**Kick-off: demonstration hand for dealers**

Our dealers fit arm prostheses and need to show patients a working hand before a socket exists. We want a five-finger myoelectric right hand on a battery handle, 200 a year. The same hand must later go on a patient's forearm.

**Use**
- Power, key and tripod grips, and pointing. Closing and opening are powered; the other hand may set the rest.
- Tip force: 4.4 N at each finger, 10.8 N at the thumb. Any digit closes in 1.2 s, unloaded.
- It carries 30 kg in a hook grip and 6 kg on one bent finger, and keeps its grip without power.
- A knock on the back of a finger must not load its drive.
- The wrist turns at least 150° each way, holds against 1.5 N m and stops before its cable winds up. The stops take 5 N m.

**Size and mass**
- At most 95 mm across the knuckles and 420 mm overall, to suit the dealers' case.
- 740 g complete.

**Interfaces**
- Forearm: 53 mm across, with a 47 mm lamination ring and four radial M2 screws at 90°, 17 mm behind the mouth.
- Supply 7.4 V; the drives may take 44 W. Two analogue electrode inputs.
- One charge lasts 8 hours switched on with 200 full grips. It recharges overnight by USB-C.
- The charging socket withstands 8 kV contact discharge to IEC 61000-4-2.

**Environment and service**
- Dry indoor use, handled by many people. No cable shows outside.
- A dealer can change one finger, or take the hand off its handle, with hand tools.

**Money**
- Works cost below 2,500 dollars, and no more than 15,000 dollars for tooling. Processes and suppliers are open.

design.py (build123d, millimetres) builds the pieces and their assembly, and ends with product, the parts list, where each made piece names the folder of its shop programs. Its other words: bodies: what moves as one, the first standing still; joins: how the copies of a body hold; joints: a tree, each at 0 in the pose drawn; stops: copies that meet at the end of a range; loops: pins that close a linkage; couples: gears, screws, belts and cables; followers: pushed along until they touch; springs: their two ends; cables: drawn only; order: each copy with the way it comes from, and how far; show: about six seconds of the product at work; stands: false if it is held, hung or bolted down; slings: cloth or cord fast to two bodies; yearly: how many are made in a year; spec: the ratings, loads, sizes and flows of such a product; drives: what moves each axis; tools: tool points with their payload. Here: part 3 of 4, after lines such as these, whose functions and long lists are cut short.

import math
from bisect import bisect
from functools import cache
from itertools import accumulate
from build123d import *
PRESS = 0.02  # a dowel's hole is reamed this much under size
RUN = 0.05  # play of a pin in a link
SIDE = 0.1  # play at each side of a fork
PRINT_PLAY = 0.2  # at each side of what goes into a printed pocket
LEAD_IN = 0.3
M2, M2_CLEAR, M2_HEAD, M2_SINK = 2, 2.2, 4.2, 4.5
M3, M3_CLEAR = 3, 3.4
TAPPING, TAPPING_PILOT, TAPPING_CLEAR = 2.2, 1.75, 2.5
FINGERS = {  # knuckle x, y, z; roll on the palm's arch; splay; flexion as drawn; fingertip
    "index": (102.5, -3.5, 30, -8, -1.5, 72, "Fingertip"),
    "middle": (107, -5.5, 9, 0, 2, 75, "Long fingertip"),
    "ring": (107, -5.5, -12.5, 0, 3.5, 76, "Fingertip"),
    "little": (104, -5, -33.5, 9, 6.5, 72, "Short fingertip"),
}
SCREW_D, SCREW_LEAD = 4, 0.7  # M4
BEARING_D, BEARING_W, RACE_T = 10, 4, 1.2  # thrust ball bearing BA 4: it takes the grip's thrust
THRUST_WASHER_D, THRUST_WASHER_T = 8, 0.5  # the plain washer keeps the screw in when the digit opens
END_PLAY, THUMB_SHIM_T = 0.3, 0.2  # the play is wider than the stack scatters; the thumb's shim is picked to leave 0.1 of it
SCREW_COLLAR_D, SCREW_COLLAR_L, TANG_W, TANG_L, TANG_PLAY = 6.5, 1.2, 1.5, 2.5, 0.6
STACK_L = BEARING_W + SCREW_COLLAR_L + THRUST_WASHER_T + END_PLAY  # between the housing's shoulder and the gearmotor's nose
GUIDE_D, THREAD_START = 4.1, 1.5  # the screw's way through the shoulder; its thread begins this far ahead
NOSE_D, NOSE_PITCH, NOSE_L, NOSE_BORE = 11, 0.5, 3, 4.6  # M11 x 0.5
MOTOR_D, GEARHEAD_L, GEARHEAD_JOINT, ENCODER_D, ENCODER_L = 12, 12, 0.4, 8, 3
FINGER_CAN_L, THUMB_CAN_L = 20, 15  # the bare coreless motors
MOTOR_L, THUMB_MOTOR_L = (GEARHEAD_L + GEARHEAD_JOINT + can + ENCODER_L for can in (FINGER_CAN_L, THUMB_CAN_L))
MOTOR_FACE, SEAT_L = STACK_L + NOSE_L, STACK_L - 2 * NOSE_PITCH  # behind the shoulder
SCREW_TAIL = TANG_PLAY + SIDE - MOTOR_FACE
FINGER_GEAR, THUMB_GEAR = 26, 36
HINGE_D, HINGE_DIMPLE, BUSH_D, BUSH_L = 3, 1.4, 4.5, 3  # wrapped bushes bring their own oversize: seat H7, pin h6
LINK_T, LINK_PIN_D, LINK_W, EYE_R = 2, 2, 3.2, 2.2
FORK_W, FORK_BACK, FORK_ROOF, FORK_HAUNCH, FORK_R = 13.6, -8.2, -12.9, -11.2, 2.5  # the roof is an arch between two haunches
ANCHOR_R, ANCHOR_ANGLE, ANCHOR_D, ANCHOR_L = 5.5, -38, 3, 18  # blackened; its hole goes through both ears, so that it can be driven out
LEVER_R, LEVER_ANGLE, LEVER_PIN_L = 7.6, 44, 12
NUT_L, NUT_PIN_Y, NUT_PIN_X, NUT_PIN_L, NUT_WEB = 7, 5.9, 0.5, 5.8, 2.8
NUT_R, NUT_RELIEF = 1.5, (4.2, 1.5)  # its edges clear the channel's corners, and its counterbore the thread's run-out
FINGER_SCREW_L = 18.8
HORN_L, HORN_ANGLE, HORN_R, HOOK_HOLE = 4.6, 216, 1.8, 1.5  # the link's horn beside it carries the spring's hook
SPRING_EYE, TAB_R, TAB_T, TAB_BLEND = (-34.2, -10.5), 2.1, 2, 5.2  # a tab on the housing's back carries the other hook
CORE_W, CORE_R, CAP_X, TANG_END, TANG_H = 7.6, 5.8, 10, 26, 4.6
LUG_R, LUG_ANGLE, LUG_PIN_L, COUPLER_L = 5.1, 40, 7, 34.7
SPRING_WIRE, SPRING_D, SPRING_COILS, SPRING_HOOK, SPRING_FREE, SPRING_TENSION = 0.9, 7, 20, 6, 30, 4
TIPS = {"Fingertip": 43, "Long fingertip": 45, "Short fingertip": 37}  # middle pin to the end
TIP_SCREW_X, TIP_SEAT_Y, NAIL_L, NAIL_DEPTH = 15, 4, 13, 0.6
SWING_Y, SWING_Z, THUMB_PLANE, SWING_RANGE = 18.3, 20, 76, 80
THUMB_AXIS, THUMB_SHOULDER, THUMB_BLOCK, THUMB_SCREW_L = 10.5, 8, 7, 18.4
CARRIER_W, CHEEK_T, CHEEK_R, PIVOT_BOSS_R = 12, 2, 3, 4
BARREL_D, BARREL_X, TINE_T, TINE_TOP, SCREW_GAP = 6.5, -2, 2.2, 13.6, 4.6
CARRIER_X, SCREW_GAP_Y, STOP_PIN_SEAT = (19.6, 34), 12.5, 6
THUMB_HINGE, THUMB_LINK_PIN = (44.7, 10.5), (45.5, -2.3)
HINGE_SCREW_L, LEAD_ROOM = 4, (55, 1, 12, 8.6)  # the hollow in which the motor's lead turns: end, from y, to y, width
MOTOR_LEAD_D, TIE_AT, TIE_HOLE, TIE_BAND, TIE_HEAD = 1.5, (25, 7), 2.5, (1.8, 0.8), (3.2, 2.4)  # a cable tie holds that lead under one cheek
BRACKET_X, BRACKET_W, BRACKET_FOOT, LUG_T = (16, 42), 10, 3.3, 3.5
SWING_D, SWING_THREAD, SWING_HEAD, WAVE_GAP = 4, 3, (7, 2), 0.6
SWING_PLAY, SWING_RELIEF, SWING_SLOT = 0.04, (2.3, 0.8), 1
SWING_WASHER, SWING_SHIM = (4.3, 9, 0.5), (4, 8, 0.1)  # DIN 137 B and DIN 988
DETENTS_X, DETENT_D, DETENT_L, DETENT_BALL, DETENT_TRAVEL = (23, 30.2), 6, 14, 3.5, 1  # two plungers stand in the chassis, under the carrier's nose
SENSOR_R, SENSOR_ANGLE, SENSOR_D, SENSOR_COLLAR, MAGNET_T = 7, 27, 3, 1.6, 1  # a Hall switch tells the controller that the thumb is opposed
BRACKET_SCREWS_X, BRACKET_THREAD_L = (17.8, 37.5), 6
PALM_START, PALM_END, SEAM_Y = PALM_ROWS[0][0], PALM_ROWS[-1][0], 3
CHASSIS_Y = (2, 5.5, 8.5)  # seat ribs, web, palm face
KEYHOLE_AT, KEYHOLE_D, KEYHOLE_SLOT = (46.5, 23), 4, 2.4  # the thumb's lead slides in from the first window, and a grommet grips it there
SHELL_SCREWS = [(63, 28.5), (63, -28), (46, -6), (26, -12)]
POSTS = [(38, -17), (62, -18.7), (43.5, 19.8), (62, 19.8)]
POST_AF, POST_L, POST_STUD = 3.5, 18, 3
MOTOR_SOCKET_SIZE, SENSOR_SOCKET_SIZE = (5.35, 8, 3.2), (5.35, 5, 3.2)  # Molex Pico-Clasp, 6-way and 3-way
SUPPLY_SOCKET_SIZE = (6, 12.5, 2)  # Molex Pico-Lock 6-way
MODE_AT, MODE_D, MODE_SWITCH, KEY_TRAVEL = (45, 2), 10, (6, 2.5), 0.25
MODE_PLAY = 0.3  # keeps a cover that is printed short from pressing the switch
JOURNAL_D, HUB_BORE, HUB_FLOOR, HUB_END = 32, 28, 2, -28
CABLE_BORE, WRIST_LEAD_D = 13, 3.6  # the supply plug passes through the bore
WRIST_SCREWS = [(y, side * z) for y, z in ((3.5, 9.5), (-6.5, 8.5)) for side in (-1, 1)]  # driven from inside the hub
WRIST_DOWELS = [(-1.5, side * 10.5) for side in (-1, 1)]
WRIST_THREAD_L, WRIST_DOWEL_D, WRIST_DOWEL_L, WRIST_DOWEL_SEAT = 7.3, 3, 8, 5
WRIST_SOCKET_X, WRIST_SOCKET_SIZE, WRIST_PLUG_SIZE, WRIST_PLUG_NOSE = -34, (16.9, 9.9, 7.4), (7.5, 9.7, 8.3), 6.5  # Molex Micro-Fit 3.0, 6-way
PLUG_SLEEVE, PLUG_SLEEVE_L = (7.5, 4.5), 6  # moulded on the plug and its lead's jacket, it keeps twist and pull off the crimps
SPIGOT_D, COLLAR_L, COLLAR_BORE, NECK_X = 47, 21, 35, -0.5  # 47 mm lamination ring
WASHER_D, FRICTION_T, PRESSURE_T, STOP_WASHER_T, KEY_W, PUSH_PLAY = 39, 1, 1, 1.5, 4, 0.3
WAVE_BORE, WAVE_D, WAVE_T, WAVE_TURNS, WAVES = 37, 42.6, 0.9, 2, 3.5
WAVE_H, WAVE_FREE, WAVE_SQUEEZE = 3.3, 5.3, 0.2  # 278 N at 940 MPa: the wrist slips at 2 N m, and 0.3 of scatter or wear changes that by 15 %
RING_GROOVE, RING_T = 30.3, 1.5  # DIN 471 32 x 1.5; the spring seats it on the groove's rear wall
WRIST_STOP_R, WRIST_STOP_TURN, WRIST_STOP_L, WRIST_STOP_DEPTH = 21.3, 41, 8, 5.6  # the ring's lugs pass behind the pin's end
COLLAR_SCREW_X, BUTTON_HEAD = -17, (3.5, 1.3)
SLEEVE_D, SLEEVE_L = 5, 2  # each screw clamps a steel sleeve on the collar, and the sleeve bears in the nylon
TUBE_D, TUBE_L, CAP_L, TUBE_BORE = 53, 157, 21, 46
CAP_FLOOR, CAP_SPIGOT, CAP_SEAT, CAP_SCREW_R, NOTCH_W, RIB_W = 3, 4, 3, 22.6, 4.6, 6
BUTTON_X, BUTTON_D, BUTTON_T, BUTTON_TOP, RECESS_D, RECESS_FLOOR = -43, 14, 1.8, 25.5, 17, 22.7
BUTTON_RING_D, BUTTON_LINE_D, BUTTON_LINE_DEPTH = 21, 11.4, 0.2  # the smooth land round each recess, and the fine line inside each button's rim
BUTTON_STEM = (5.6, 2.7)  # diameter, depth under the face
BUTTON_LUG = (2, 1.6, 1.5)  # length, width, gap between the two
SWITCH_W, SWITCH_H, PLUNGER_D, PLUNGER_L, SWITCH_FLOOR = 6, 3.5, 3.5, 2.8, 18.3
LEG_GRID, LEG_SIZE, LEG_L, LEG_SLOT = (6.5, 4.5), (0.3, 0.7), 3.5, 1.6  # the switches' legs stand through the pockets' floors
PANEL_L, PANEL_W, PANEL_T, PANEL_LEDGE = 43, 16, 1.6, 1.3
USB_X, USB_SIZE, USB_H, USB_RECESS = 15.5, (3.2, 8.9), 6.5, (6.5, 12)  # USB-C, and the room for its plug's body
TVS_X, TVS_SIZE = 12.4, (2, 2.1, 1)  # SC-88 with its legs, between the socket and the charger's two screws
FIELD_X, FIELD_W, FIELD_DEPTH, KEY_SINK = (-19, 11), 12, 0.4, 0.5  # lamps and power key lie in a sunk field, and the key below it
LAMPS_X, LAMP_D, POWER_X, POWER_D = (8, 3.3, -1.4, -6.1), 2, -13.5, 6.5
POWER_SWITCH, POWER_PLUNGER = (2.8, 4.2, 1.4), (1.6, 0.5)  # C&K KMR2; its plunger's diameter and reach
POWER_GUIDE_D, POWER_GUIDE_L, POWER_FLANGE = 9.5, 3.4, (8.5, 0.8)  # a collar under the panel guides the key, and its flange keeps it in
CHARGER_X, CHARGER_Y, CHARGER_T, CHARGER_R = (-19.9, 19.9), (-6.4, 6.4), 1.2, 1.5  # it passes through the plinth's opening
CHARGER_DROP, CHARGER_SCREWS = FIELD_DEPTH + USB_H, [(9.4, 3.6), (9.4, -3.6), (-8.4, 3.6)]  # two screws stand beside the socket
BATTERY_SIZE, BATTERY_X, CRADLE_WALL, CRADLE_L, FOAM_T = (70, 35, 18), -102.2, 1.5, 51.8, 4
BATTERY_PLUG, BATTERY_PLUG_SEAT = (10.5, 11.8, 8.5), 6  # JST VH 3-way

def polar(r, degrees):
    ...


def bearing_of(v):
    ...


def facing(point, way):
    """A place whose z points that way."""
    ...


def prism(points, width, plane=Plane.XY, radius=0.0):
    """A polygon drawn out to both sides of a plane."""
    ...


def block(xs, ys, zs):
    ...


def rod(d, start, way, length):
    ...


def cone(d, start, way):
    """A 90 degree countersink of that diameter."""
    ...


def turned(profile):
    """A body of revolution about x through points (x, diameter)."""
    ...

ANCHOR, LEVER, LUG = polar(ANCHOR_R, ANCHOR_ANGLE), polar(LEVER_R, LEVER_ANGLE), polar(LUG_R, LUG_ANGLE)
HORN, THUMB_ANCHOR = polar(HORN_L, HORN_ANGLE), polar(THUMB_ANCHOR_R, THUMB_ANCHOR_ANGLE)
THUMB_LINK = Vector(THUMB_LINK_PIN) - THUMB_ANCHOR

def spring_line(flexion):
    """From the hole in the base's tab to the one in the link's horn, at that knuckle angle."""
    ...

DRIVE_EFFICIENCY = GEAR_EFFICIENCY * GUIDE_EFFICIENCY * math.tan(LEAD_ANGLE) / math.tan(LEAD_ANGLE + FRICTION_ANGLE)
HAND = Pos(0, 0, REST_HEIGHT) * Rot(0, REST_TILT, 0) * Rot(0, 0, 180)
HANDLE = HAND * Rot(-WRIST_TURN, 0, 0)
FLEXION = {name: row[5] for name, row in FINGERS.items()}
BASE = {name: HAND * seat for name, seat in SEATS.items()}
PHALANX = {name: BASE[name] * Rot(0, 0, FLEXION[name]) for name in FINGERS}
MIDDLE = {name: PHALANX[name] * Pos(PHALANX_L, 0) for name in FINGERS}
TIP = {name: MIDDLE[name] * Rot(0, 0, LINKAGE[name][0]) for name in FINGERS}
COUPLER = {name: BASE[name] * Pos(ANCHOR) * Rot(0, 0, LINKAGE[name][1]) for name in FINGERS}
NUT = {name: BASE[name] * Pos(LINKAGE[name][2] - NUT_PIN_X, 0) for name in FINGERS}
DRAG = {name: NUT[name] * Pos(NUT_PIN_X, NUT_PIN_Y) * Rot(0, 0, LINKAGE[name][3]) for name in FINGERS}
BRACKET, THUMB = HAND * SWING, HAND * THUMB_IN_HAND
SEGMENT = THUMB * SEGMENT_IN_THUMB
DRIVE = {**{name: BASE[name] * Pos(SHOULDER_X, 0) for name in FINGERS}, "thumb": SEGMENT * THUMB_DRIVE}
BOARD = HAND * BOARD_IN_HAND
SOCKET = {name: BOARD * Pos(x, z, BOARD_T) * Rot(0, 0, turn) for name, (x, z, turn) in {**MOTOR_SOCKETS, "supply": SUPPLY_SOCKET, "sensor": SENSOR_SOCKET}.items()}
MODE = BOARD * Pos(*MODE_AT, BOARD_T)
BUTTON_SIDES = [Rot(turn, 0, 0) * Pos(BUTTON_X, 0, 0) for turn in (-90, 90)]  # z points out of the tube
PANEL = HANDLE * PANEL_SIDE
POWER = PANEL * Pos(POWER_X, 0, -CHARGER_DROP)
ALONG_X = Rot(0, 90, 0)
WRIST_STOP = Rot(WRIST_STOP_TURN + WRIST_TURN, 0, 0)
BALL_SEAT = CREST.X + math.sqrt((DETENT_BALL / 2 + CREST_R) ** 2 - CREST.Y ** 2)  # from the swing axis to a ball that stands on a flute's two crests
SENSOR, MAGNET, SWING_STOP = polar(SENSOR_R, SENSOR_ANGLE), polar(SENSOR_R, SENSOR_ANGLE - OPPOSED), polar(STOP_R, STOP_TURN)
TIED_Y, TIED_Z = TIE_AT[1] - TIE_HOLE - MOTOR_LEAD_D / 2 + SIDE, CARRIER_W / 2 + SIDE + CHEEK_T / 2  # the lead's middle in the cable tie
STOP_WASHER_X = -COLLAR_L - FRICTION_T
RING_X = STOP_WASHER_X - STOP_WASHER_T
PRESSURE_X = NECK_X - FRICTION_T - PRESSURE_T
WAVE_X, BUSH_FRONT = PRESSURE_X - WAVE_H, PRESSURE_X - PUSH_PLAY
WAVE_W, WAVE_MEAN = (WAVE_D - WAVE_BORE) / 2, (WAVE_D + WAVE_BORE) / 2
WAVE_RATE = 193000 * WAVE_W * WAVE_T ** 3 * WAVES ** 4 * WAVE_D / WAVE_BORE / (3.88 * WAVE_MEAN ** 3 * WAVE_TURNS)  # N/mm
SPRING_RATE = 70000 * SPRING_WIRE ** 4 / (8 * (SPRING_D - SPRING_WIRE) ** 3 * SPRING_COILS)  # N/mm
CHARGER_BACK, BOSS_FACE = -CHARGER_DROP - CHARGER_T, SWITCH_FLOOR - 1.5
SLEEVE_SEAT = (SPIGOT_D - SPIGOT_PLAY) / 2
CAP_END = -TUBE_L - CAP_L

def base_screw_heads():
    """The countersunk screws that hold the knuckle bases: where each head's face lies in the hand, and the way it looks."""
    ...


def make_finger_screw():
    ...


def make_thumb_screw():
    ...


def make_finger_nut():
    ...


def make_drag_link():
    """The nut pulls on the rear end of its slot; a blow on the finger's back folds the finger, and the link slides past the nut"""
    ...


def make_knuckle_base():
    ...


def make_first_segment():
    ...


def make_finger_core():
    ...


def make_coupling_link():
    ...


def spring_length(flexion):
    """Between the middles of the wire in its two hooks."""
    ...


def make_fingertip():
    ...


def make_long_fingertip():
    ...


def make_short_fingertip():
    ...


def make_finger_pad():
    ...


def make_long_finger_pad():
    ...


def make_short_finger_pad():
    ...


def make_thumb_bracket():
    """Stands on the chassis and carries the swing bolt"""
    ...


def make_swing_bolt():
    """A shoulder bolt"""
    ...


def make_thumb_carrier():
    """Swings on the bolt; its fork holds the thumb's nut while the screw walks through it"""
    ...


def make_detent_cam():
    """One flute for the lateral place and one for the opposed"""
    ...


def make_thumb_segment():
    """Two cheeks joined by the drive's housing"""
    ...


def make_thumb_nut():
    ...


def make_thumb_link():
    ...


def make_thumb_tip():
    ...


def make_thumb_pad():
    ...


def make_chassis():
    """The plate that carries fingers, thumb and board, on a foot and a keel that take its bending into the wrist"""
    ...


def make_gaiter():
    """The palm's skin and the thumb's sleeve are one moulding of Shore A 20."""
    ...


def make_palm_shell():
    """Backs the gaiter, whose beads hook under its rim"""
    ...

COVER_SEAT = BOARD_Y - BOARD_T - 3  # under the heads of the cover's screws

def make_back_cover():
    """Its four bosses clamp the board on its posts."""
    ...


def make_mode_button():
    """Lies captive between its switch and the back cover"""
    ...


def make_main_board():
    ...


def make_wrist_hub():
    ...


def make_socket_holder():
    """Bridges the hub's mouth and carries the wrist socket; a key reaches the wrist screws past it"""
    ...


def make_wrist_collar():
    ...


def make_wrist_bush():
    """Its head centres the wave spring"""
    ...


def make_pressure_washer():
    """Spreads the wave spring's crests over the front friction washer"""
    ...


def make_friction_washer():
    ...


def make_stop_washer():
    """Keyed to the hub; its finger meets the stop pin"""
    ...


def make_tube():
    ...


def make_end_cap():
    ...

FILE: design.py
def make_battery_cradle():
    """Slides in on the tube's two ribs"""
    _, width, thickness = (size + 0.6 for size in BATTERY_SIZE)
    front = BATTERY_X + CRADLE_WALL
    with BuildPart() as cradle:
        with BuildSketch(Plane.YZ.offset(front)):
            RectangleRounded(width + 2 * CRADLE_WALL, thickness + 2 * CRADLE_WALL, 3)
        extrude(amount=-CRADLE_L)
        with BuildSketch(Plane.YZ.offset(front), Plane.YZ.offset(front - CRADLE_L + 2)):
            Circle(TUBE_BORE / 2 - 2 * SIDE)
            with Locations(*[(0, side * (CAP_SCREW_R + 1)) for side in (-1, 1)]):
                Rectangle(RIB_W + 4 * SIDE, RIB_W + 2 + 4 * SIDE, mode=Mode.SUBTRACT)
        extrude(amount=-2)
        with BuildSketch(Plane.YZ.offset(BATTERY_X)):
            RectangleRounded(width, thickness, 1.5)
        extrude(amount=-CRADLE_L, mode=Mode.SUBTRACT)
        with BuildSketch(Plane.YZ.offset(front)):
            RectangleRounded(width - 12, thickness - 6, 3)
        extrude(amount=-CRADLE_WALL, mode=Mode.SUBTRACT)
        with BuildSketch():
            with Locations((front - CRADLE_L / 2, 0)):
                RectangleRounded(CRADLE_L - 16, width - 14, 5)
        extrude(amount=thickness, both=True, mode=Mode.SUBTRACT)
    return cradle.part


def make_battery_foam():
    with BuildPart() as foam:
        with BuildSketch():
            RectangleRounded(BATTERY_SIZE[2], BATTERY_SIZE[1], 3)
        extrude(amount=FOAM_T)
    return foam.part


def make_gauge_panel():
    """Covers the charger's screws, carries the light pipes and guides the power key."""
    with BuildPart() as panel:
        with BuildSketch():
            RectangleRounded(PANEL_L, PANEL_W, 3)
            with Locations((USB_X, 0)):
                SlotOverall(USB_SIZE[1] + 3 * PRINT_PLAY, USB_SIZE[0] + 3 * PRINT_PLAY, rotation=90, mode=Mode.SUBTRACT)
            with Locations(*[(x, 0) for x in LAMPS_X]):
                Circle((LAMP_D + SIDE) / 2, mode=Mode.SUBTRACT)
        extrude(amount=-PANEL_T)
        with Locations((POWER_X, 0, 0)):
            Cylinder(POWER_GUIDE_D / 2, POWER_GUIDE_L, align=(Align.CENTER, Align.CENTER, Align.MAX))
            Hole(POWER_D / 2 + PRINT_PLAY)
        with BuildSketch():
            with Locations((sum(FIELD_X) / 2, 0)):
                RectangleRounded(FIELD_X[1] - FIELD_X[0], FIELD_W, 2)
            with Locations((USB_X, 0)):
                SlotOverall(*USB_RECESS[::-1], rotation=90)
        extrude(amount=-FIELD_DEPTH, mode=Mode.SUBTRACT)
    return panel.part


def make_charger():
    with BuildPart() as board:
        with BuildSketch():
            RectangleRounded(CHARGER_X[1] - CHARGER_X[0], CHARGER_Y[1] - CHARGER_Y[0], CHARGER_R)
            with Locations(*CHARGER_SCREWS):
                Circle(TAPPING_CLEAR / 2, mode=Mode.SUBTRACT)
        extrude(amount=CHARGER_T)
    return board.part


def make_power_key():
    """Lies captive between its switch and the panel; z = 0 is the charger's top."""
    foot, shoulder, face = POWER_SWITCH[2] + POWER_PLUNGER[1], CHARGER_DROP - POWER_GUIDE_L - MODE_PLAY, CHARGER_DROP - FIELD_DEPTH - KEY_SINK
    flange_d, flange_t = POWER_FLANGE
    with BuildPart() as key:
        with BuildSketch(Plane.XZ):
            Polygon((0, foot), (1.5, foot), (1.5, shoulder - flange_t), (flange_d / 2, shoulder - flange_t), (flange_d / 2, shoulder), (POWER_D / 2, shoulder),
                    (POWER_D / 2, face), (0, face), align=None)
        revolve()
        fillet(key.edges().sort_by(Axis.Z)[-1], 0.5)
    return key.part


def make_grip_button():
    """Its face is z = 0; two lugs keep it from turning in its recess."""
    lug_l, lug_w, lug_gap = BUTTON_LUG
    stem_d, depth = BUTTON_STEM
    with BuildPart() as button:
        with BuildSketch():
            Circle(BUTTON_D / 2)
            with Locations((-BUTTON_D / 2, 0)):
                Rectangle(2 * lug_l, 2 * lug_w + lug_gap)
            with Locations((-BUTTON_D / 2 - lug_l, 0), (BUTTON_D / 2 + lug_l - 1, 0)):
                SlotOverall(2 * lug_l, lug_gap, mode=Mode.SUBTRACT)
        extrude(amount=-BUTTON_T)
        add(rod(stem_d, (0, 0, 0), (0, 0, -1), depth))
        add(rod(PLUNGER_D + RUN, (0, 0, -depth), (0, 0, 1), PLUNGER_L - 1), mode=Mode.SUBTRACT)
        with BuildSketch(Plane.XZ):
            with Locations((BUTTON_LINE_D / 2, 0)):
                RegularPolygon(BUTTON_LINE_DEPTH, 4)
        revolve(mode=Mode.SUBTRACT)
    return button.part


# ================================================================ bought parts
def hex_socket(across, top, depth):
    with BuildPart() as socket:
        with BuildSketch(Plane.XY.offset(top)):
            RegularPolygon(across / 2, 6, major_radius=False)
        extrude(amount=-depth)
    return socket.part


def make_cap_screw(d, length):
    """ISO 4762 M2 or M3"""
    head_d, key = {M2: (3.8, 1.5), M3: (5.5, 2.5)}[d]
    with BuildPart() as screw:
        Cylinder(head_d / 2, d, align=(Align.CENTER, Align.CENTER, Align.MIN))
        chamfer(screw.edges().sort_by(Axis.Z)[-1], 0.15)
        add(rod(d, (0, 0, 0), (0, 0, -1), length))
        add(hex_socket(key, d, 0.55 * d), mode=Mode.SUBTRACT)
    return screw.part


def make_button_screw(length):
    """A button head M2, after ISO 7380"""
    head_d, head_l = BUTTON_HEAD
    with BuildPart() as screw:
        Cylinder(head_d / 2, head_l, align=(Align.CENTER, Align.CENTER, Align.MIN))
        fillet(screw.edges().sort_by(Axis.Z)[-1], 0.9)
        add(rod(M2, (0, 0, 0), (0, 0, -1), length))
        add(hex_socket(1.3, head_l, 0.8), mode=Mode.SUBTRACT)
    return screw.part


def make_hinge_screw():
    """ISO 2342 M2, from its threaded tip at z = 0 to its slotted shank"""
    with BuildPart() as screw:
        add(make_dowel(M2, HINGE_SCREW_L))
        with Locations((0, 0, HINGE_SCREW_L)):
            Box(2 * M2, 0.3, 1.4, mode=Mode.SUBTRACT)
    return screw.part


def make_sunk_screw(length):
    """ISO 10642 M2"""
    with BuildPart() as screw:
        add([cone(4.48, (0, 0, 0), (0, 0, -1)), rod(M2, (0, 0, 0), (0, 0, -1), length)])
        add(hex_socket(1.3, 0, 0.8), mode=Mode.SUBTRACT)
    return screw.part


def make_pan_screw(d, length):
    """ISO 7045 and its thread-forming kin"""
    with BuildPart() as screw:
        Cylinder(d * 0.95, d * 0.8, align=(Align.CENTER, Align.CENTER, Align.MIN))
        fillet(screw.edges().sort_by(Axis.Z)[-1], d * 0.35)
        add(rod(d, (0, 0, 0), (0, 0, -1), length))
        with Locations((0, 0, d * 0.8), Pos(0, 0, d * 0.8) * Rot(0, 0, 90)):
            Box(d, d / 4, d * 0.8, mode=Mode.SUBTRACT)
    return screw.part


def make_dowel(d, length, dimple=0.0):
    """A pin, from z = 0 to its length; with dimple, its ends have centre holes that wide."""
    with BuildPart() as pin:
        Cylinder(d / 2, length, align=(Align.CENTER, Align.CENTER, Align.MIN))
        chamfer(pin.edges().filter_by(GeomType.CIRCLE), d / 10)
        if dimple:
            add([cone(dimple, (0, 0, 0), (0, 0, 1)), cone(dimple, (0, 0, length), (0, 0, -1))], mode=Mode.SUBTRACT)
    return pin.part


def make_ring(bore, outside, width):
    """A plain bush, a washer or a bearing's ring, standing on z = 0"""
    with BuildPart() as ring:
        with BuildSketch():
            Circle(outside / 2)
            Circle(bore / 2, mode=Mode.SUBTRACT)
        extrude(amount=width)
    return ring.part


def make_circlip(groove, outside, thickness, mouth):
    with BuildPart() as clip:
        add(make_ring(groove, outside, thickness))
        add(block((0, outside), (-mouth / 2, mouth / 2), (0, thickness)), mode=Mode.SUBTRACT)
    return clip.part


def make_wave_spring():
    """One strip, wound crest to crest; it climbs to its next turn over the last wave of each."""
    band = (WAVE_H + WAVE_SQUEEZE) / WAVE_TURNS

    def height(turns):
        climb = min(max((turns % 1 - 1) * WAVES + 1, 0), 1) * (turns < WAVE_TURNS - 1)
        return band * (int(turns) + math.sin(climb * math.pi / 2) ** 2) + (band - WAVE_T - PRESS) * math.sin(math.pi * WAVES * turns) ** 2

    steps = range(0, 360 * WAVE_TURNS - 10, 5)
    rims = [Edge.make_spline([polar(d / 2, a) + (0, 0, height(a / 360)) for a in steps], parameters=list(steps)) for d in (WAVE_BORE, WAVE_D)]
    return Solid.extrude(Face.make_surface_from_curves(*rims), (0, 0, WAVE_T))


def make_return_spring():
    """Hooked in the base's tab and the link's horn, it opens the finger as far as the nut lets it; its stretched coils are drawn as a tube"""
    length, r = spring_length(min(FLEXION.values())), (SPRING_D - SPRING_WIRE) / 2
    with BuildPart() as spring:
        add(Pos(0, 0, SPRING_HOOK) * make_ring(SPRING_D - 2 * SPRING_WIRE - RUN, SPRING_D + RUN, length - 2 * SPRING_HOOK))
        for end, inward in ((0, 1), (length, -1)):
            root, shoulder = end + inward * SPRING_HOOK, end + inward * r
            with BuildLine(Plane.XZ):
                Line((r, root), (r, shoulder))
                ThreePointArc((r, shoulder), (0, end), (-r, shoulder))
            with BuildSketch(Plane.XY.offset(root)):
                with Locations((r, 0)):
                    Circle(SPRING_WIRE / 2)
            sweep()
    return spring.part


def make_grommet(lead_d, hole_d, length):
    """It grips a lead, so that no twist or pull reaches the plug; its lip bears at x = 0."""
    bore, seat, lip = lead_d - 0.2, hole_d + 0.1, hole_d + 1.2
    return turned([(-1, bore), (-1, lip), (0, lip), (0, seat), (length, seat), (length, bore)])

def make_cable_tie():
    """Through the cheek's hole, whose middle is the origin, and round the lead under the cheek's edge."""
    (width, thickness), (head_w, head_h) = TIE_BAND, TIE_HEAD
    top, bottom = -math.sqrt(TIE_HOLE ** 2 - width ** 2) / 2, TIED_Y - TIE_AT[1] - MOTOR_LEAD_D / 2 + SIDE
    with BuildPart() as tie:
        with BuildSketch(Plane.YZ):
            with Locations(((top + bottom) / 2, 0)):
                RectangleRounded(top - bottom + 2 * thickness, CHEEK_T + 2 * thickness, thickness)
                Rectangle(top - bottom, CHEEK_T, mode=Mode.SUBTRACT)
        extrude(amount=width / 2, both=True)
        add(block((-head_w / 2, head_w / 2), (bottom - head_h, bottom), (-head_w / 2, head_w / 2)))
        add(block((-width / 2, width / 2), (bottom - 2 * thickness, bottom - thickness), (-head_w, head_w)), mode=Mode.SUBTRACT)  # the slot with the pawl
    return tie.part


def make_gearmotor(length):
    """Threaded nose, planetary gearhead, coreless motor and encoder; x = 0 is the housing's shoulder. The lead leaves on the axis."""
    face, end = -MOTOR_FACE, -MOTOR_FACE - length
    joint, can_end = face - GEARHEAD_L, end + ENCODER_L
    with BuildPart() as motor:
        add(turned([(-STACK_L, NOSE_BORE), (-STACK_L, NOSE_D), (face, NOSE_D), (face, MOTOR_D), (joint, MOTOR_D), (joint, MOTOR_D - 0.6),
                    (joint - GEARHEAD_JOINT, MOTOR_D - 0.6), (joint - GEARHEAD_JOINT, MOTOR_D), (can_end, MOTOR_D), (can_end, ENCODER_D), (end, ENCODER_D), (end, 0),
                    (face - 6, 0), (face - 6, 3.04), (face, 3.04), (face, NOSE_BORE)]))
        with Locations(*[(can_end, side * MOTOR_D / 2, 0) for side in (-1, 1)]):  # notches for a tubular spanner that passes over the lead
            Box(2, 2.4, 1.5, mode=Mode.SUBTRACT)
    return motor.part


def make_motor_shaft():
    tang = SCREW_TAIL - TANG_PLAY
    with BuildPart() as shaft:
        add(rod(3, (-MOTOR_FACE - 6, 0, 0), (1, 0, 0), tang + TANG_L + MOTOR_FACE + 6))
        add([block((tang, 0), (side * TANG_W / 2, side * 3), (-3, 3)) for side in (-1, 1)], mode=Mode.SUBTRACT)
        chamfer(shaft.edges().filter_by(Axis.Z).group_by(Axis.X)[-1], LEAD_IN)
    return shaft.part


def make_ball_plunger():
    """x = 0 is the swing axis, and its body lies along +x."""
    nose = CARRIER_W / 2 + SIDE
    with BuildPart() as plunger:
        add(rod(DETENT_D, (nose, 0, 0), (1, 0, 0), DETENT_L))
        add(rod(DETENT_BALL + RUN, (nose, 0, 0), (1, 0, 0), DETENT_BALL), mode=Mode.SUBTRACT)
        with Locations((nose + DETENT_L, 0, 0)):
            Box(2.4, 1, DETENT_D, mode=Mode.SUBTRACT)
    return plunger.part


def make_plunger_ball():
    with BuildPart() as ball:
        Sphere(DETENT_BALL / 2)
    return ball.part


def make_thumb_sensor():
    """A barrel with a collar, from whose side the lead leaves; x is the bracket's."""
    tip, collar = CARRIER_X[1] + WAVE_GAP + SIDE, BRACKET_X[1]
    return turned([(tip, 0), (tip, SENSOR_D), (collar, SENSOR_D), (collar, SENSOR_D + 1), (collar + SENSOR_COLLAR, SENSOR_D + 1), (collar + SENSOR_COLLAR, 0)])


def make_wrist_socket():
    """Its mouth is x = 0, and its wires leave along +x."""
    length, width, height = WRIST_SOCKET_SIZE
    with BuildPart() as socket:
        Box(length, width, height, align=(Align.MIN, Align.CENTER, Align.CENTER))
        Box(WRIST_PLUG_NOSE, width - 1.2, height - 1.2, align=(Align.MIN, Align.CENTER, Align.CENTER), mode=Mode.SUBTRACT)
    return socket.part


def make_wrist_plug():
    (length, width, height), (_, mouth_w, mouth_h) = WRIST_PLUG_SIZE, WRIST_SOCKET_SIZE
    with BuildPart() as plug:
        Box(length, width, height, align=(Align.MAX, Align.CENTER, Align.CENTER))
        Box(WRIST_PLUG_NOSE, mouth_w - 1.2 + 2 * PRESS, mouth_h - 1.2, align=(Align.MIN, Align.CENTER, Align.CENTER))
        add(block((-length, 3), (-1.5, 1.5), (height / 2, height / 2 + 1.4)))  # its latch
        add(turned([(-length, 0), (-length, PLUG_SLEEVE[0]), (-length - PLUG_SLEEVE_L, PLUG_SLEEVE[1]), (-length - PLUG_SLEEVE_L, 0)]))
    return plug.part


def make_post():
    with BuildPart() as post:
        with BuildSketch():
            RegularPolygon(POST_AF / 2, 6, major_radius=False)
        extrude(amount=POST_L)
        add(rod(M2, (0, 0, 0), (0, 0, -1), POST_STUD))
        add(rod(M2, (0, 0, POST_L), (0, 0, -1), 6), mode=Mode.SUBTRACT)
    return post.part


def make_socket(depth, width, height):
    """A side-entry header whose mouth looks along +x."""
    with BuildPart() as socket:
        add(block((-depth / 2, depth / 2), (-width / 2, width / 2), (0, height)))
        add(block((1 - depth / 2, depth), (0.7 - width / 2, width / 2 - 0.7), (0.4, height - 0.4)), mode=Mode.SUBTRACT)
    return socket.part


def make_plug(depth, width, height):
    with BuildPart() as plug:
        add(block((1 - depth / 2, depth / 2), (0.7 - width / 2 - PRESS, width / 2 - 0.7 + PRESS), (0.4, height - 0.4)))
        add(block((depth / 2, depth / 2 + 1.5), (-width / 2, width / 2), (0.2, height - 0.1)))
    return plug.part


def make_switch(height):
    with BuildPart() as switch:
        add(block((-SWITCH_W / 2, SWITCH_W / 2), (-SWITCH_W / 2, SWITCH_W / 2), (0, height)))
        add(rod(PLUNGER_D + RUN, (0, 0, height), (0, 0, -1), 1 + KEY_TRAVEL), mode=Mode.SUBTRACT)
    return switch.part


def make_grip_switch():
    (leg_t, leg_w), body = LEG_SIZE, SWITCH_W / 2
    reach = (LEG_GRID[0] + leg_t) / 2
    with BuildPart() as switch:
        add(make_switch(SWITCH_H))
        for side in (-1, 1):
            leg = prism([(side * x, z) for x, z in ((body, 1), (reach, 1), (reach, -LEG_L), (reach - leg_t, -LEG_L), (reach - leg_t, 1 - leg_t), (body, 1 - leg_t))], leg_w, Plane.XZ)
            add([Pos(0, y * LEG_GRID[1] / 2, 0) * leg for y in (-1, 1)])
    return switch.part


def make_plunger(height, reach):
    return rod(PLUNGER_D, (0, 0, height - 1), (0, 0, 1), 1 + reach)


def make_usb_socket():
    """USB-C, standing on z = 0"""
    with BuildPart() as socket:
        with BuildSketch():
            SlotOverall(*USB_SIZE[::-1], rotation=90)
        extrude(amount=USB_H)
        with BuildSketch(Plane.XY.offset(USB_H)):
            SlotOverall(USB_SIZE[1] - 0.6, USB_SIZE[0] - 0.6, rotation=90)
            Rectangle(0.7, 6.6, mode=Mode.SUBTRACT)  # its tongue
        extrude(amount=-5, mode=Mode.SUBTRACT)
    return socket.part


def make_tvs_array():
    length, width, height = TVS_SIZE
    return block((-length / 2, length / 2), (-width / 2, width / 2), (0, height))


def make_power_switch():
    with BuildPart() as switch:
        Box(*POWER_SWITCH, align=(Align.CENTER, Align.CENTER, Align.MIN))
        add(rod(POWER_PLUNGER[0] + RUN, (0, 0, POWER_SWITCH[2]), (0, 0, -1), 0.8 + KEY_TRAVEL), mode=Mode.SUBTRACT)
    return switch.part


def make_power_plunger():
    d, reach = POWER_PLUNGER
    return rod(d, (0, 0, POWER_SWITCH[2] - 0.8), (0, 0, 1), 0.8 + reach)


def make_battery():
    with BuildPart() as battery:
        Box(*BATTERY_SIZE, align=(Align.MAX, Align.CENTER, Align.CENTER))
        fillet(battery.edges().filter_by(Axis.X), 2.5)
        Box(BATTERY_PLUG_SEAT, *BATTERY_PLUG[1:], align=(Align.MAX, Align.CENTER, Align.CENTER), mode=Mode.SUBTRACT)  # the socket on its protection board
    return battery.part


def make_battery_plug():
    length, width, height = BATTERY_PLUG
    return block((-BATTERY_PLUG_SEAT, length - BATTERY_PLUG_SEAT), (-width / 2 - PRESS, width / 2 + PRESS), (-height / 2, height / 2))


# ================================================================ assembly
def centred(place, length, at=(0, 0)):
    """The place of a dowel that lies evenly about a frame's plane."""
    return place * Pos(*tuple(at)[:2], -length / 2)


def paired(place, inner):
    """The places of two bushes that begin that far to each side of a frame's plane."""
    return [place * Pos(0, 0, inner), place * Pos(0, 0, -inner - BUSH_L)]


def tips_of(kind):
    return [TIP[name] for name, row in FINGERS.items() if row[6] == kind]


KNUCKLE_PIN_L, MIDDLE_PIN_L, PIVOT_PIN_L, THUMB_LINK_PIN_L = 18, 14, 16, 18
STOP_PIN_L = 8
DETENTS = [BRACKET * Pos(x, 0, 0) * Rot(0, 0, -90) for x in DETENTS_X]
HINGE_SCREWS = [SEGMENT * facing((*THUMB_HINGE, side * (CARRIER_W / 2 + SIDE)), (0, 0, side)) for side in (-1, 1)]
SPRING = {name: BASE[name] * Location(Plane(spring_line(angle).normalized() * (HOOK_HOLE - SPRING_WIRE) / 2 + SPRING_EYE, (0, 0, 1), spring_line(angle)))
          for name, angle in FLEXION.items()}
KEYHOLE = HAND * Pos(KEYHOLE_AT[0], CHASSIS_Y[2], KEYHOLE_AT[1]) * Rot(0, 0, -90)
WRIST_SOCKET = HAND * Pos(WRIST_SOCKET_X, 0, 0)
WRIST_STOP_PIN = HANDLE * WRIST_STOP * Pos(WRIST_STOP_DEPTH - COLLAR_L - WRIST_STOP_L, 0, -WRIST_STOP_R) * ALONG_X
STOP_WASHER = HAND * Location(Plane((STOP_WASHER_X - STOP_WASHER_T, 0, 0), (0, *tuple(polar(1, 90 + WRIST_STOP_TURN))[:2]), (1, 0, 0)))
SLEEVES = [HANDLE * Rot(turn, 0, 0) * Pos(COLLAR_SCREW_X, 0, SLEEVE_SEAT) for turn in range(0, 360, 90)]
GRIP_SWITCHES = [HANDLE * side * Pos(0, 0, SWITCH_FLOOR) for side in BUTTON_SIDES]
TO_PALM, TO_BACK = (0, 1, 0), (0, -1, 0)
# A thrust bearing's z runs from its housing washer toward the screw's collar.
BEARINGS = [*(DRIVE[name] * Rot(0, -90, 0) for name in FINGERS), DRIVE["thumb"] * Pos(-STACK_L, 0, 0) * ALONG_X]
THRUST_WASHERS = [*(DRIVE[name] * Pos(-STACK_L, 0, 0) * ALONG_X for name in FINGERS), DRIVE["thumb"] * Pos(-THUMB_SHIM_T, 0, 0) * Rot(0, -90, 0)]

if __name__ == "__main__":
    knuckle_base, first_segment, finger_core, return_spring = make_knuckle_base(), make_first_segment(), make_finger_core(), make_return_spring()
    coupling_link, drag_link, finger_nut, finger_screw = make_coupling_link(), make_drag_link(), make_finger_nut(), make_finger_screw()
    plain_tip, plain_pad, finger_motor, motor_shaft = make_fingertip(), make_finger_pad(), make_gearmotor(MOTOR_L), make_motor_shaft()
    housing_washer, shaft_washer = make_ring(SCREW_D + 0.2, BEARING_D, RACE_T), make_ring(SCREW_D, BEARING_D - 0.2, BEARING_W - RACE_T)  # the second with its ball cage
    thrust_washer, bush = make_ring(GUIDE_D, THRUST_WASHER_D, THRUST_WASHER_T), make_ring(HINGE_D + 0.04, BUSH_D + PRESS, BUSH_L)
    knuckle_pin, middle_pin, anchor_pin = make_dowel(HINGE_D, KNUCKLE_PIN_L, HINGE_DIMPLE), make_dowel(HINGE_D, MIDDLE_PIN_L, HINGE_DIMPLE), make_dowel(ANCHOR_D, ANCHOR_L)
    lever_pin, lug_pin, nut_pin = make_dowel(LINK_PIN_D, LEVER_PIN_L), make_dowel(LINK_PIN_D, LUG_PIN_L), make_dowel(LINK_PIN_D, NUT_PIN_L)
    stop_pin, wrist_dowel = make_dowel(LINK_PIN_D, STOP_PIN_L), make_dowel(WRIST_DOWEL_D, WRIST_DOWEL_L)
    tip_screw, cover_screw, bracket_screw, wrist_screw = make_cap_screw(M2, 6), make_cap_screw(M2, 8), make_cap_screw(M2, 10), make_cap_screw(M3, 10)
    sunk_screw, shell_screw, hinge_screw = make_sunk_screw(8), make_pan_screw(M2, 4), make_hinge_screw()
    ball_plunger, plunger_ball, detent_cam = make_ball_plunger(), make_plunger_ball(), make_detent_cam()
    collar_screw, sleeve, friction_washer = make_button_screw(6), make_ring(M2_CLEAR, SLEEVE_D, SLEEVE_L), make_friction_washer()
    cap_screw, charger_screw, post = make_pan_screw(TAPPING, 9.5), make_pan_screw(TAPPING, 6.5), make_post()
    motor_socket, motor_plug = make_socket(*MOTOR_SOCKET_SIZE), make_plug(*MOTOR_SOCKET_SIZE)
    grip_switch, grip_plunger, grip_button = make_grip_switch(), make_plunger(SWITCH_H, PLUNGER_L), make_grip_button()
    light_pipe = rod(LAMP_D, (0, 0, -FIELD_DEPTH), (0, 0, -1), 5)

    assembly = Compound(children=[
        HANDLE * make_tube(),  # Tube-1
        HANDLE * make_end_cap(),  # End cap-1
        *[HANDLE * facing((-TUBE_L - CAP_SEAT, 0, side * CAP_SCREW_R), (-1, 0, 0)) * cap_screw for side in (-1, 1)],  # End cap screw
        HANDLE * make_battery_cradle(),  # Battery cradle-1
        HANDLE * Pos(BATTERY_X, 0, 0) * make_battery(),  # Battery-1
        HANDLE * Pos(BATTERY_X, 0, 0) * make_battery_plug(),  # Battery plug-1
        HANDLE * Pos(CAP_END + CAP_FLOOR, 0, 0) * ALONG_X * make_battery_foam(),  # Battery foam-1
        PANEL * make_gauge_panel(),  # Gauge panel-1
        PANEL * Pos(0, 0, CHARGER_BACK) * make_charger(),  # Charger-1
        PANEL * Pos(USB_X, 0, -CHARGER_DROP) * make_usb_socket(),  # USB socket-1
        PANEL * Pos(TVS_X, 0, -CHARGER_DROP) * make_tvs_array(),  # TVS array-1
        POWER * make_power_switch(),  # Power switch-1
        POWER * make_power_plunger(),  # Power plunger-1
        POWER * make_power_key(),  # Power key-1
        *[PANEL * Pos(x, 0, 0) * light_pipe for x in LAMPS_X],  # Light pipe
        *[PANEL * Pos(x, y, -CHARGER_DROP) * charger_screw for x, y in CHARGER_SCREWS],  # Charger screw
        *[place * grip_switch for place in GRIP_SWITCHES],  # Grip switch
        *[place * grip_plunger for place in GRIP_SWITCHES],  # Grip plunger
        *[HANDLE * side * Pos(0, 0, BUTTON_TOP) * grip_button for side in BUTTON_SIDES],  # Grip button
        *[place * sleeve for place in SLEEVES],  # Collar sleeve
        *[place * Pos(0, 0, SLEEVE_L) * collar_screw for place in SLEEVES],  # Collar screw
        HANDLE * make_wrist_collar(),  # Wrist collar-1
        HANDLE * make_wrist_bush(),  # Wrist bush-1
        WRIST_STOP_PIN * stop_pin,  # Stop pin-1
        HANDLE * Pos(WAVE_X, 0, 0) * ALONG_X * make_wave_spring(),  # Wave spring-1
        HANDLE * Pos(PRESSURE_X, 0, 0) * ALONG_X * make_pressure_washer(),  # Pressure washer-1
        *[HANDLE * Pos(x, 0, 0) * ALONG_X * friction_washer for x in (STOP_WASHER_X, NECK_X - FRICTION_T)],  # Friction washer
        STOP_WASHER * make_stop_washer(),  # Stop washer-1
        HAND * Pos(RING_X - RING_T, 0, 0) * ALONG_X * make_circlip(RING_GROOVE, WASHER_D - 2, RING_T, 4),  # Retaining ring-1
        HAND * make_wrist_hub(),  # Wrist hub-1
        HAND * Pos(HUB_FLOOR, 0, 0) * make_grommet(WRIST_LEAD_D, CABLE_BORE, PALM_START - HUB_FLOOR - LEAD_IN),  # Grommet-1
        HAND * make_socket_holder(),  # Socket holder-1
        WRIST_SOCKET * make_wrist_socket(),  # Wrist socket-1
        WRIST_SOCKET * make_wrist_plug(),  # Wrist plug-1
        HAND * make_chassis(),  # Chassis-1
        *[HAND * facing(head, out) * sunk_screw for head, out in base_screw_heads()],  # Base screw
        *[HAND * facing((PALM_START + WRIST_DOWEL_SEAT - 0.5, y, z), (-1, 0, 0)) * wrist_dowel for y, z in WRIST_DOWELS],  # Wrist dowel
        *[HAND * facing((HUB_FLOOR, y, z), (-1, 0, 0)) * wrist_screw for y, z in WRIST_SCREWS],  # Wrist screw
        HAND * make_palm_shell(),  # Palm shell-1
        *[HAND * facing((x, CHASSIS_Y[2] + 1.2, z), TO_PALM) * shell_screw for x, z in SHELL_SCREWS],  # Shell screw
        HAND * make_gaiter(),  # Gaiter-1
        *[HAND * facing((x, CHASSIS_Y[1], z), TO_BACK) * post for x, z in POSTS],  # Board post
        BOARD * make_main_board(),  # Main board-1
        *[SOCKET[name] * motor_socket for name in DRIVE],  # Motor socket
        *[SOCKET[name] * motor_plug for name in DRIVE],  # Motor plug
        SOCKET["supply"] * make_socket(*SUPPLY_SOCKET_SIZE),  # Supply socket-1
        SOCKET["supply"] * make_plug(*SUPPLY_SOCKET_SIZE),  # Supply plug-1
        SOCKET["sensor"] * make_socket(*SENSOR_SOCKET_SIZE),  # Sensor socket-1
        SOCKET["sensor"] * make_plug(*SENSOR_SOCKET_SIZE),  # Sensor plug-1
        MODE * make_switch(MODE_SWITCH[1] - 0.5),  # Mode switch-1
        MODE * make_plunger(MODE_SWITCH[1] - 0.5, 0.5),  # Mode plunger-1
        MODE * make_mode_button(),  # Mode button-1
        HAND * make_back_cover(),  # Back cover-1
        *[HAND * facing((x, COVER_SEAT, z), TO_BACK) * cover_screw for x, z in POSTS],  # Cover screw
        *[BASE[name] * knuckle_base for name in FINGERS],  # Knuckle base
        *[centred(BASE[name], KNUCKLE_PIN_L) * knuckle_pin for name in FINGERS],  # Knuckle pin
        *[centred(BASE[name], ANCHOR_L, ANCHOR) * anchor_pin for name in FINGERS],  # Anchor pin
        *[DRIVE[name] * finger_motor for name in FINGERS],  # Finger motor
        *[DRIVE[name] * motor_shaft for name in FINGERS],  # Finger motor shaft
        *[DRIVE[name] * finger_screw for name in FINGERS],  # Finger screw
        *[place * housing_washer for place in BEARINGS],  # Bearing housing washer
        *[place * Pos(0, 0, RACE_T) * shaft_washer for place in BEARINGS],  # Bearing shaft washer
        *[place * thrust_washer for place in THRUST_WASHERS],  # Thrust washer
        *[NUT[name] * finger_nut for name in FINGERS],  # Finger nut
        *[centred(NUT[name], NUT_PIN_L, (NUT_PIN_X, NUT_PIN_Y)) * nut_pin for name in FINGERS],  # Nut pin
        *[DRAG[name] * drag_link for name in FINGERS],  # Drag link
        *[PHALANX[name] * first_segment for name in FINGERS],  # First segment
        *[place * bush for name in FINGERS for place in paired(PHALANX[name], FORK_W / 2 - SIDE - BUSH_L)],  # Knuckle bush
        *[place * bush for name in FINGERS for place in paired(MIDDLE[name], CORE_W / 2 + SIDE)],  # Middle bush
        *[centred(PHALANX[name], LEVER_PIN_L, LEVER) * lever_pin for name in FINGERS],  # Lever pin
        *[SPRING[name] * return_spring for name in FINGERS],  # Return spring
        *[COUPLER[name] * coupling_link for name in FINGERS],  # Coupling link
        *[TIP[name] * finger_core for name in FINGERS],  # Finger core
        *[centred(TIP[name], MIDDLE_PIN_L) * middle_pin for name in FINGERS],  # Middle pin
        *[centred(TIP[name], LUG_PIN_L, LUG) * lug_pin for name in FINGERS],  # Lug pin
        *[TIP[name] * facing((TIP_SCREW_X, TIP_SEAT_Y, 0), TO_PALM) * tip_screw for name in FINGERS],  # Fingertip screw
        *[place * plain_tip for place in tips_of("Fingertip")],  # Fingertip
        *[place * plain_pad for place in tips_of("Fingertip")],  # Finger pad
        TIP["middle"] * make_long_fingertip(),  # Long fingertip-1
        TIP["middle"] * make_long_finger_pad(),  # Long finger pad-1
        TIP["little"] * make_short_fingertip(),  # Short fingertip-1
        TIP["little"] * make_short_finger_pad(),  # Short finger pad-1
        BRACKET * make_thumb_bracket(),  # Thumb bracket-1
        *[HAND * facing((x, CHASSIS_Y[0], SWING_Z), TO_BACK) * bracket_screw for x in BRACKET_SCREWS_X],  # Bracket screw
        KEYHOLE * make_grommet(MOTOR_LEAD_D, KEYHOLE_D, CHASSIS_Y[2] - CHASSIS_Y[1]),  # Thumb grommet-1
        BRACKET * make_swing_bolt(),  # Swing bolt-1
        BRACKET * Pos(CARRIER_X[1] + 0.05, 0, 0) * ALONG_X * make_ring(*SWING_WASHER),  # Swing washer-1
        BRACKET * Pos(BRACKET_X[0] + LUG_T, 0, 0) * ALONG_X * make_ring(*SWING_SHIM),  # Swing shim-1
        *[place * ball_plunger for place in DETENTS],  # Ball plunger
        *[place * Pos(BALL_SEAT, 0, 0) * plunger_ball for place in DETENTS],  # Plunger ball
        BRACKET * Pos(0, SENSOR.X, SENSOR.Y) * make_thumb_sensor(),  # Thumb sensor-1
        THUMB * Pos(CARRIER_X[1] - SIDE - MAGNET_T, MAGNET.X, MAGNET.Y) * ALONG_X * rod(SENSOR_D, (0, 0, 0), (0, 0, 1), MAGNET_T),  # Thumb magnet-1
        THUMB * make_thumb_carrier(),  # Thumb carrier-1
        *[THUMB * Pos(x, 0, 0) * detent_cam for x in DETENTS_X],  # Detent cam
        THUMB * Pos(BRACKET_X[0] + 0.6, SWING_STOP.X, SWING_STOP.Y) * ALONG_X * stop_pin,  # Stop pin-2
        *[place * bush for place in paired(SEGMENT, CARRIER_W / 2 - BUSH_L)],  # Thumb bush
        centred(SEGMENT, LEVER_PIN_L, THUMB_ANCHOR) * lever_pin,  # Thumb anchor pin-1
        SEGMENT * make_thumb_segment(),  # Thumb segment-1
        centred(SEGMENT, PIVOT_PIN_L) * make_dowel(HINGE_D, PIVOT_PIN_L),  # Thumb pivot pin-1
        DRIVE["thumb"] * make_gearmotor(THUMB_MOTOR_L),  # Thumb motor-1
        SEGMENT * Pos(*TIE_AT, TIED_Z) * make_cable_tie(),  # Cable tie-1
        DRIVE["thumb"] * motor_shaft,  # Thumb motor shaft-1
        DRIVE["thumb"] * make_thumb_screw(),  # Thumb screw-1
        DRIVE["thumb"] * Rot(0, -90, 0) * make_ring(GUIDE_D, THRUST_WASHER_D, THUMB_SHIM_T),  # Thumb shim-1
        SEGMENT * Pos(BARREL_X, THUMB_AXIS) * make_thumb_nut(),  # Thumb nut-1
        SEGMENT * Pos(THUMB_ANCHOR) * Rot(0, 0, bearing_of(THUMB_LINK)) * make_thumb_link(),  # Thumb link-1
        *[place * hinge_screw for place in HINGE_SCREWS],  # Thumb hinge pin
        centred(SEGMENT, THUMB_LINK_PIN_L, THUMB_LINK_PIN) * make_dowel(LINK_PIN_D, THUMB_LINK_PIN_L),  # Thumb link pin-1
        THUMB * make_thumb_tip(),  # Thumb tip-1
        THUMB * make_thumb_pad(),  # Thumb pad-1
    ])


# ================================================================ product
def spot(place, x=0.0, y=0.0, z=0.0):
    return [round(v, 4) for v in (place * Pos(x, y, z)).position]


def way(place, x=0.0, y=0.0, z=0.0):
    return [round(v, 6) for v in ((place * Pos(x, y, z)).position - place.position).normalized()]


def copies(piece, count, first=1):
    return [f"{piece}-{k}" for k in range(first, first + count)]


def made(name, material, finish, **more):
    return {name: {"folder": name.lower().replace(" ", "_"), "material": material, "finish": finish, **more}}


def thread(male, d, pitch, start, end):
    return {"male": male, "d": d, "pitch": pitch, "from": list(start), "to": list(end)}


def hinge(name, on, moves, place, at=(0, 0), axis=(0, 0, 1), **more):
    return {"name": name, "type": "hinge", "on": on, "moves": moves, "at": spot(place, *tuple(at)[:2]), "axis": way(place, *axis), **more}


def slide(name, on, moves, place, axis, travel):
    return {"name": name, "type": "slide", "on": on, "moves": moves, "at": spot(place), "axis": way(place, *axis), "range": travel}


def put(names, place=None, direction=None, travel=20, **more):
    step = {"put": [names] if isinstance(names, str) else names, **more}
    return {**step, "from": way(place, *direction), "travel": travel} if place else step


def moves(place, *legs):
    return [[b - a for a, b in zip(spot(place), spot(place, *leg))] for leg in legs]


def lead(d, *points):
    """A cable through (body, frame, point, direction)."""
    return {"d": d, "finish": "black rubber", "through": [[body, spot(place, *at), way(place, *heading)] for body, place, at, heading in points]}


def ratings(motor, gear, arms):
    """Torques of a joint where its screw's lever is shortest, and its mean speed."""
    rpm, rated, peak = motor
    least, mean = (gear * math.tau * arm / SCREW_LEAD for arm in (min(arms), sum(arms) / len(arms)))
    return {"rated": round(rated * least * DRIVE_EFFICIENCY, 2), "peak": round(peak * least * DRIVE_EFFICIENCY, 2), "speed": int(6 * rpm / mean)}


def hard_pin(kind, d, length, finish="stainless steel"):
    return {"bought": f"{kind} {d} x {length}", "material": "stainless steel 420", "finish": finish, "grams": round(0.006 * d * d * length, 2)}


NYLON, SILICONE, BLACK_METAL = "#1e1e20 plastic", "#1b1c1f rubber", "#151517 anodised"
ALLOY, SOFT_ALLOY, HARD_STRIP = "aluminium 7075-T6", "aluminium 6061-T6", "stainless spring steel 301"
X, Z, BACK_X, BACK_Z = (1, 0, 0), (0, 0, 1), (-1, 0, 0), (0, 0, -1)
NOSE_THREAD = thread(True, NOSE_D, NOSE_PITCH, (-MOTOR_FACE, 0, 0), (-STACK_L, 0, 0))
FINGER_MOTOR = f"coreless DC gear motor {MOTOR_D} x {FINGER_CAN_L} mm 7.4 V 3 W, planetary {FINGER_GEAR}:1, with magnetic encoder"
THUMB_MOTOR = f"coreless DC gear motor {MOTOR_D} x {THUMB_CAN_L} mm 7.4 V 1.5 W, planetary {THUMB_GEAR}:1, with magnetic encoder"
POWER_KEY = "tactile switch C&K KMR241G, 4.2 x 2.8 x 1.9, 50 mA, 4 N"
GRIP_SWITCH, MODE_KEY = "sealed through-hole tactile switch 6 x 6 x 6.3, 50 mA, 5 N", "tactile switch 6 x 6 x 2.5, 50 mA"
PLUNGER = "spring ball plunger M6 x 14 with hardened ball, 28 to 40 N"
PLAIN_BUSH = {"bought": "steel-backed PTFE plain bush 3 x 4.5 x 3", "material": "steel DC01", "finish": "dark grey plastic", "grams": 0.2}
THRUST_BEARING = {"bought": "thrust ball bearing BA 4, 4 x 10 x 4", "material": "bearing steel 100Cr6", "finish": "steel"}
DOWEL, BUSH_PIN = "hardened stainless dowel pin ISO 8734", "hardened stainless dowel pin ground to h6"
PLUG_LOOK = {"material": "PA6", "finish": "white plastic", "grams": 0.1}
TIP_COPIES = {"index": ("Fingertip-1", "Finger pad-1"), "middle": ("Long fingertip-1", "Long finger pad-1"),
              "ring": ("Fingertip-2", "Finger pad-2"), "little": ("Short fingertip-1", "Short finger pad-1")}

pieces = {
    **made("Tube", "PA12", "#2b2926 plastic"), **made("End cap", "PA12", "#2b2926 plastic"), **made("Battery cradle", "PA12", NYLON),

    **made("Battery foam", "foam", "dark grey foam"), **made("Gauge panel", "PA12", NYLON), **made("Grip button", SOFT_ALLOY, "aluminium"),
    **made("Charger", "FR4", "green"), **made("Power key", "PA12", "light grey plastic"),
    **made("Wrist collar", SOFT_ALLOY, "#6b6762 anodised"), **made("Wrist bush", "acetal (POM)", "black plastic"),
    **made("Friction washer", "acetal (POM)", "black plastic"), **made("Stop washer", HARD_STRIP, "stainless steel"), **made("Pressure washer", HARD_STRIP, "blackened steel"),
    **made("Wrist hub", SOFT_ALLOY, "aluminium"), **made("Socket holder", "PA12", NYLON), **made("Chassis", ALLOY, BLACK_METAL), **made("Palm shell", "PA12", NYLON),
    **made("Gaiter", "silicone", SILICONE), **made("Back cover", "PA12", NYLON), **made("Mode button", "PA12", "dark grey plastic"),
    **made("Main board", "FR4", "green"), **made("Knuckle base", ALLOY, BLACK_METAL), **made("First segment", ALLOY, BLACK_METAL),
    **made("Finger screw", "stainless steel 303", "stainless steel", threads=[thread(True, SCREW_D, SCREW_LEAD, (THREAD_START, 0, 0), (FINGER_SCREW_L, 0, 0))]),
    **made("Finger nut", "phosphor bronze", "bronze", threads=[thread(False, SCREW_D, SCREW_LEAD, (NUT_RELIEF[1] - NUT_L / 2, 0, 0), (NUT_L / 2, 0, 0))]),
    **made("Drag link", HARD_STRIP, "blackened steel"), **made("Coupling link", HARD_STRIP, "stainless steel"),
    **made("Finger core", ALLOY, BLACK_METAL),
    **{name: entry for tip in TIPS for name, entry in made(tip, "PA12", NYLON).items()},
    **made("Finger pad", "silicone", SILICONE), **made("Long finger pad", "silicone", SILICONE), **made("Short finger pad", "silicone", SILICONE),
    **made("Thumb bracket", ALLOY, BLACK_METAL, threads=[thread(False, SWING_THREAD, 0.5, (BRACKET_X[0], 0, 0), (BRACKET_X[0] + LUG_T, 0, 0))]),
    **made("Swing bolt", "stainless steel 303", "stainless steel", threads=[thread(True, SWING_THREAD, 0.5, (BRACKET_X[0], 0, 0), (BRACKET_X[0] + LUG_T - SWING_RELIEF[1], 0, 0))]),
    **made("Thumb carrier", ALLOY, BLACK_METAL), **made("Thumb segment", ALLOY, BLACK_METAL), **made("Detent cam", "bearing steel 100Cr6", "blackened steel"),
    **made("Thumb screw", "stainless steel 303", "stainless steel", threads=[thread(True, SCREW_D, SCREW_LEAD, (THREAD_START, 0, 0), (THUMB_SCREW_L, 0, 0))]),
    **made("Thumb nut", "phosphor bronze", "bronze", threads=[thread(False, SCREW_D, SCREW_LEAD, (-BARREL_D / 2, 0, 0), (BARREL_D / 2, 0, 0))]),
    **made("Thumb link", HARD_STRIP, "stainless steel"), **made("Thumb tip", "PA12", NYLON),
    **made("Thumb pad", "silicone", SILICONE),
    "Battery": {"bought": "lithium polymer pack 7.4 V 2200 mAh 8 A with protection board, balancer and thermistor", "material": "aluminium", "finish": "blue plastic", "grams": 105},
    "Battery plug": {"bought": "JST VH plug VHR-3N, 3-way 10 A", **PLUG_LOOK, "grams": 0.8},
    "USB socket": {"bought": "vertical USB-C receptacle 6.5 high, 16 pins, with through-hole legs, 5 V 3 A", "material": "stainless steel 304", "finish": "stainless steel", "grams": 0.6},
    "TVS array": {"bought": "five-line 5 V TVS array SMF05C in SC-88, for 8 kV contact discharge", "material": "PA6", "finish": "black plastic", "grams": 0.01},
    "Power switch": {"bought": POWER_KEY, "material": "PA6", "finish": "black plastic", "grams": 0.04},
    "Power plunger": {"bought": POWER_KEY, "material": "PA6", "finish": "black plastic", "grams": 0.01},
    "Light pipe": {"bought": "light pipe 2 x 5", "material": "PC", "finish": "white plastic", "grams": 0.03},
    "Grip switch": {"bought": GRIP_SWITCH, "material": "PA6", "finish": "black plastic", "grams": 0.3},
    "Grip plunger": {"bought": GRIP_SWITCH, "material": "PA6", "finish": "black plastic", "grams": 0.05},
    "Mode switch": {"bought": MODE_KEY, "material": "PA6", "finish": "black plastic", "grams": 0.15},
    "Mode plunger": {"bought": MODE_KEY, "material": "PA6", "finish": "black plastic", "grams": 0.02},
    "Wave spring": {"bought": f"crest-to-crest wave spring {WAVE_BORE} x {WAVE_D}, strip {WAVE_W:.1f} x {WAVE_T}, {WAVE_TURNS} turns of {WAVES} waves, {WAVE_FREE} free, "
                              f"{WAVE_RATE * (WAVE_FREE - WAVE_H):.0f} N at {WAVE_H} high", "material": HARD_STRIP, "finish": "stainless steel", "grams": 4.9, "flexible": True},
    "Return spring": {"bought": f"extension spring DIN 2097, wire {SPRING_WIRE}, outer {SPRING_D}, {SPRING_COILS} coils, free length {SPRING_FREE} inside the hooks, "
                                f"{SPRING_RATE:.2f} N/mm, initial tension {SPRING_TENSION} N", "material": HARD_STRIP, "finish": "blackened steel", "grams": 2.1},
    "Wrist socket": {"bought": "Molex Micro-Fit 3.0 housing 43020-0601, 6-way 5 A", **PLUG_LOOK, "finish": "black plastic", "grams": 1.4},
    "Wrist plug": {"bought": "Molex Micro-Fit 3.0 plug with overmoulded strain relief, 6-way 5 A", **PLUG_LOOK, "finish": "black plastic", "grams": 1.5},
    "Grommet": {"bought": "slit strain-relief grommet for a 3.6 lead in a 13 hole", "material": "rubber", "finish": "black rubber", "grams": 0.8},
    "Thumb grommet": {"bought": "slit strain-relief grommet for a 1.5 lead in a 4 hole", "material": "rubber", "finish": "black rubber", "grams": 0.07},
    "Cable tie": {"bought": "miniature cable tie 1.8 x 71", "material": "PA6", "finish": "black plastic", "grams": 0.04, "flexible": True},
    "Retaining ring": {"bought": "retaining ring DIN 471 32 x 1.5", "material": "spring steel", "finish": "blackened steel", "grams": 3.3, "flexible": True},
    "Board post": {"bought": "hexagon standoff M2 x 18, male and female", "material": "brass C360", "finish": "brass", "grams": 1.4,
                   "threads": [thread(True, M2, 0.4, (0, 0, 0), (0, 0, -POST_STUD)), thread(False, M2, 0.4, (0, 0, POST_L), (0, 0, POST_L - 6))]},
    "Motor socket": {"bought": "Molex Pico-Clasp header 202396-0607, 6-way 2 A", **PLUG_LOOK}, "Motor plug": {"bought": "Molex Pico-Clasp plug 501330-0600, 6-way 2 A", **PLUG_LOOK},
    "Sensor socket": {"bought": "Molex Pico-Clasp header 202396-0307, 3-way 2 A", **PLUG_LOOK}, "Sensor plug": {"bought": "Molex Pico-Clasp plug 501330-0300, 3-way 2 A", **PLUG_LOOK},
    "Thumb sensor": {"bought": "Hall switch 3.3 V in a 3 mm barrel, with side lead", "material": "PA6", "finish": "black plastic", "grams": 0.2}, "Thumb magnet": {"bought": "MAGNET 3x1"},
    "Supply socket": {"bought": "Molex Pico-Lock header 504050-0691, 6-way 3.5 A", **PLUG_LOOK}, "Supply plug": {"bought": "Molex Pico-Lock plug 504051-0601, 6-way 3.5 A", **PLUG_LOOK},
    "Finger motor": {"bought": FINGER_MOTOR, "material": "stainless steel 304", "finish": "stainless steel", "grams": 22, "threads": [NOSE_THREAD]},
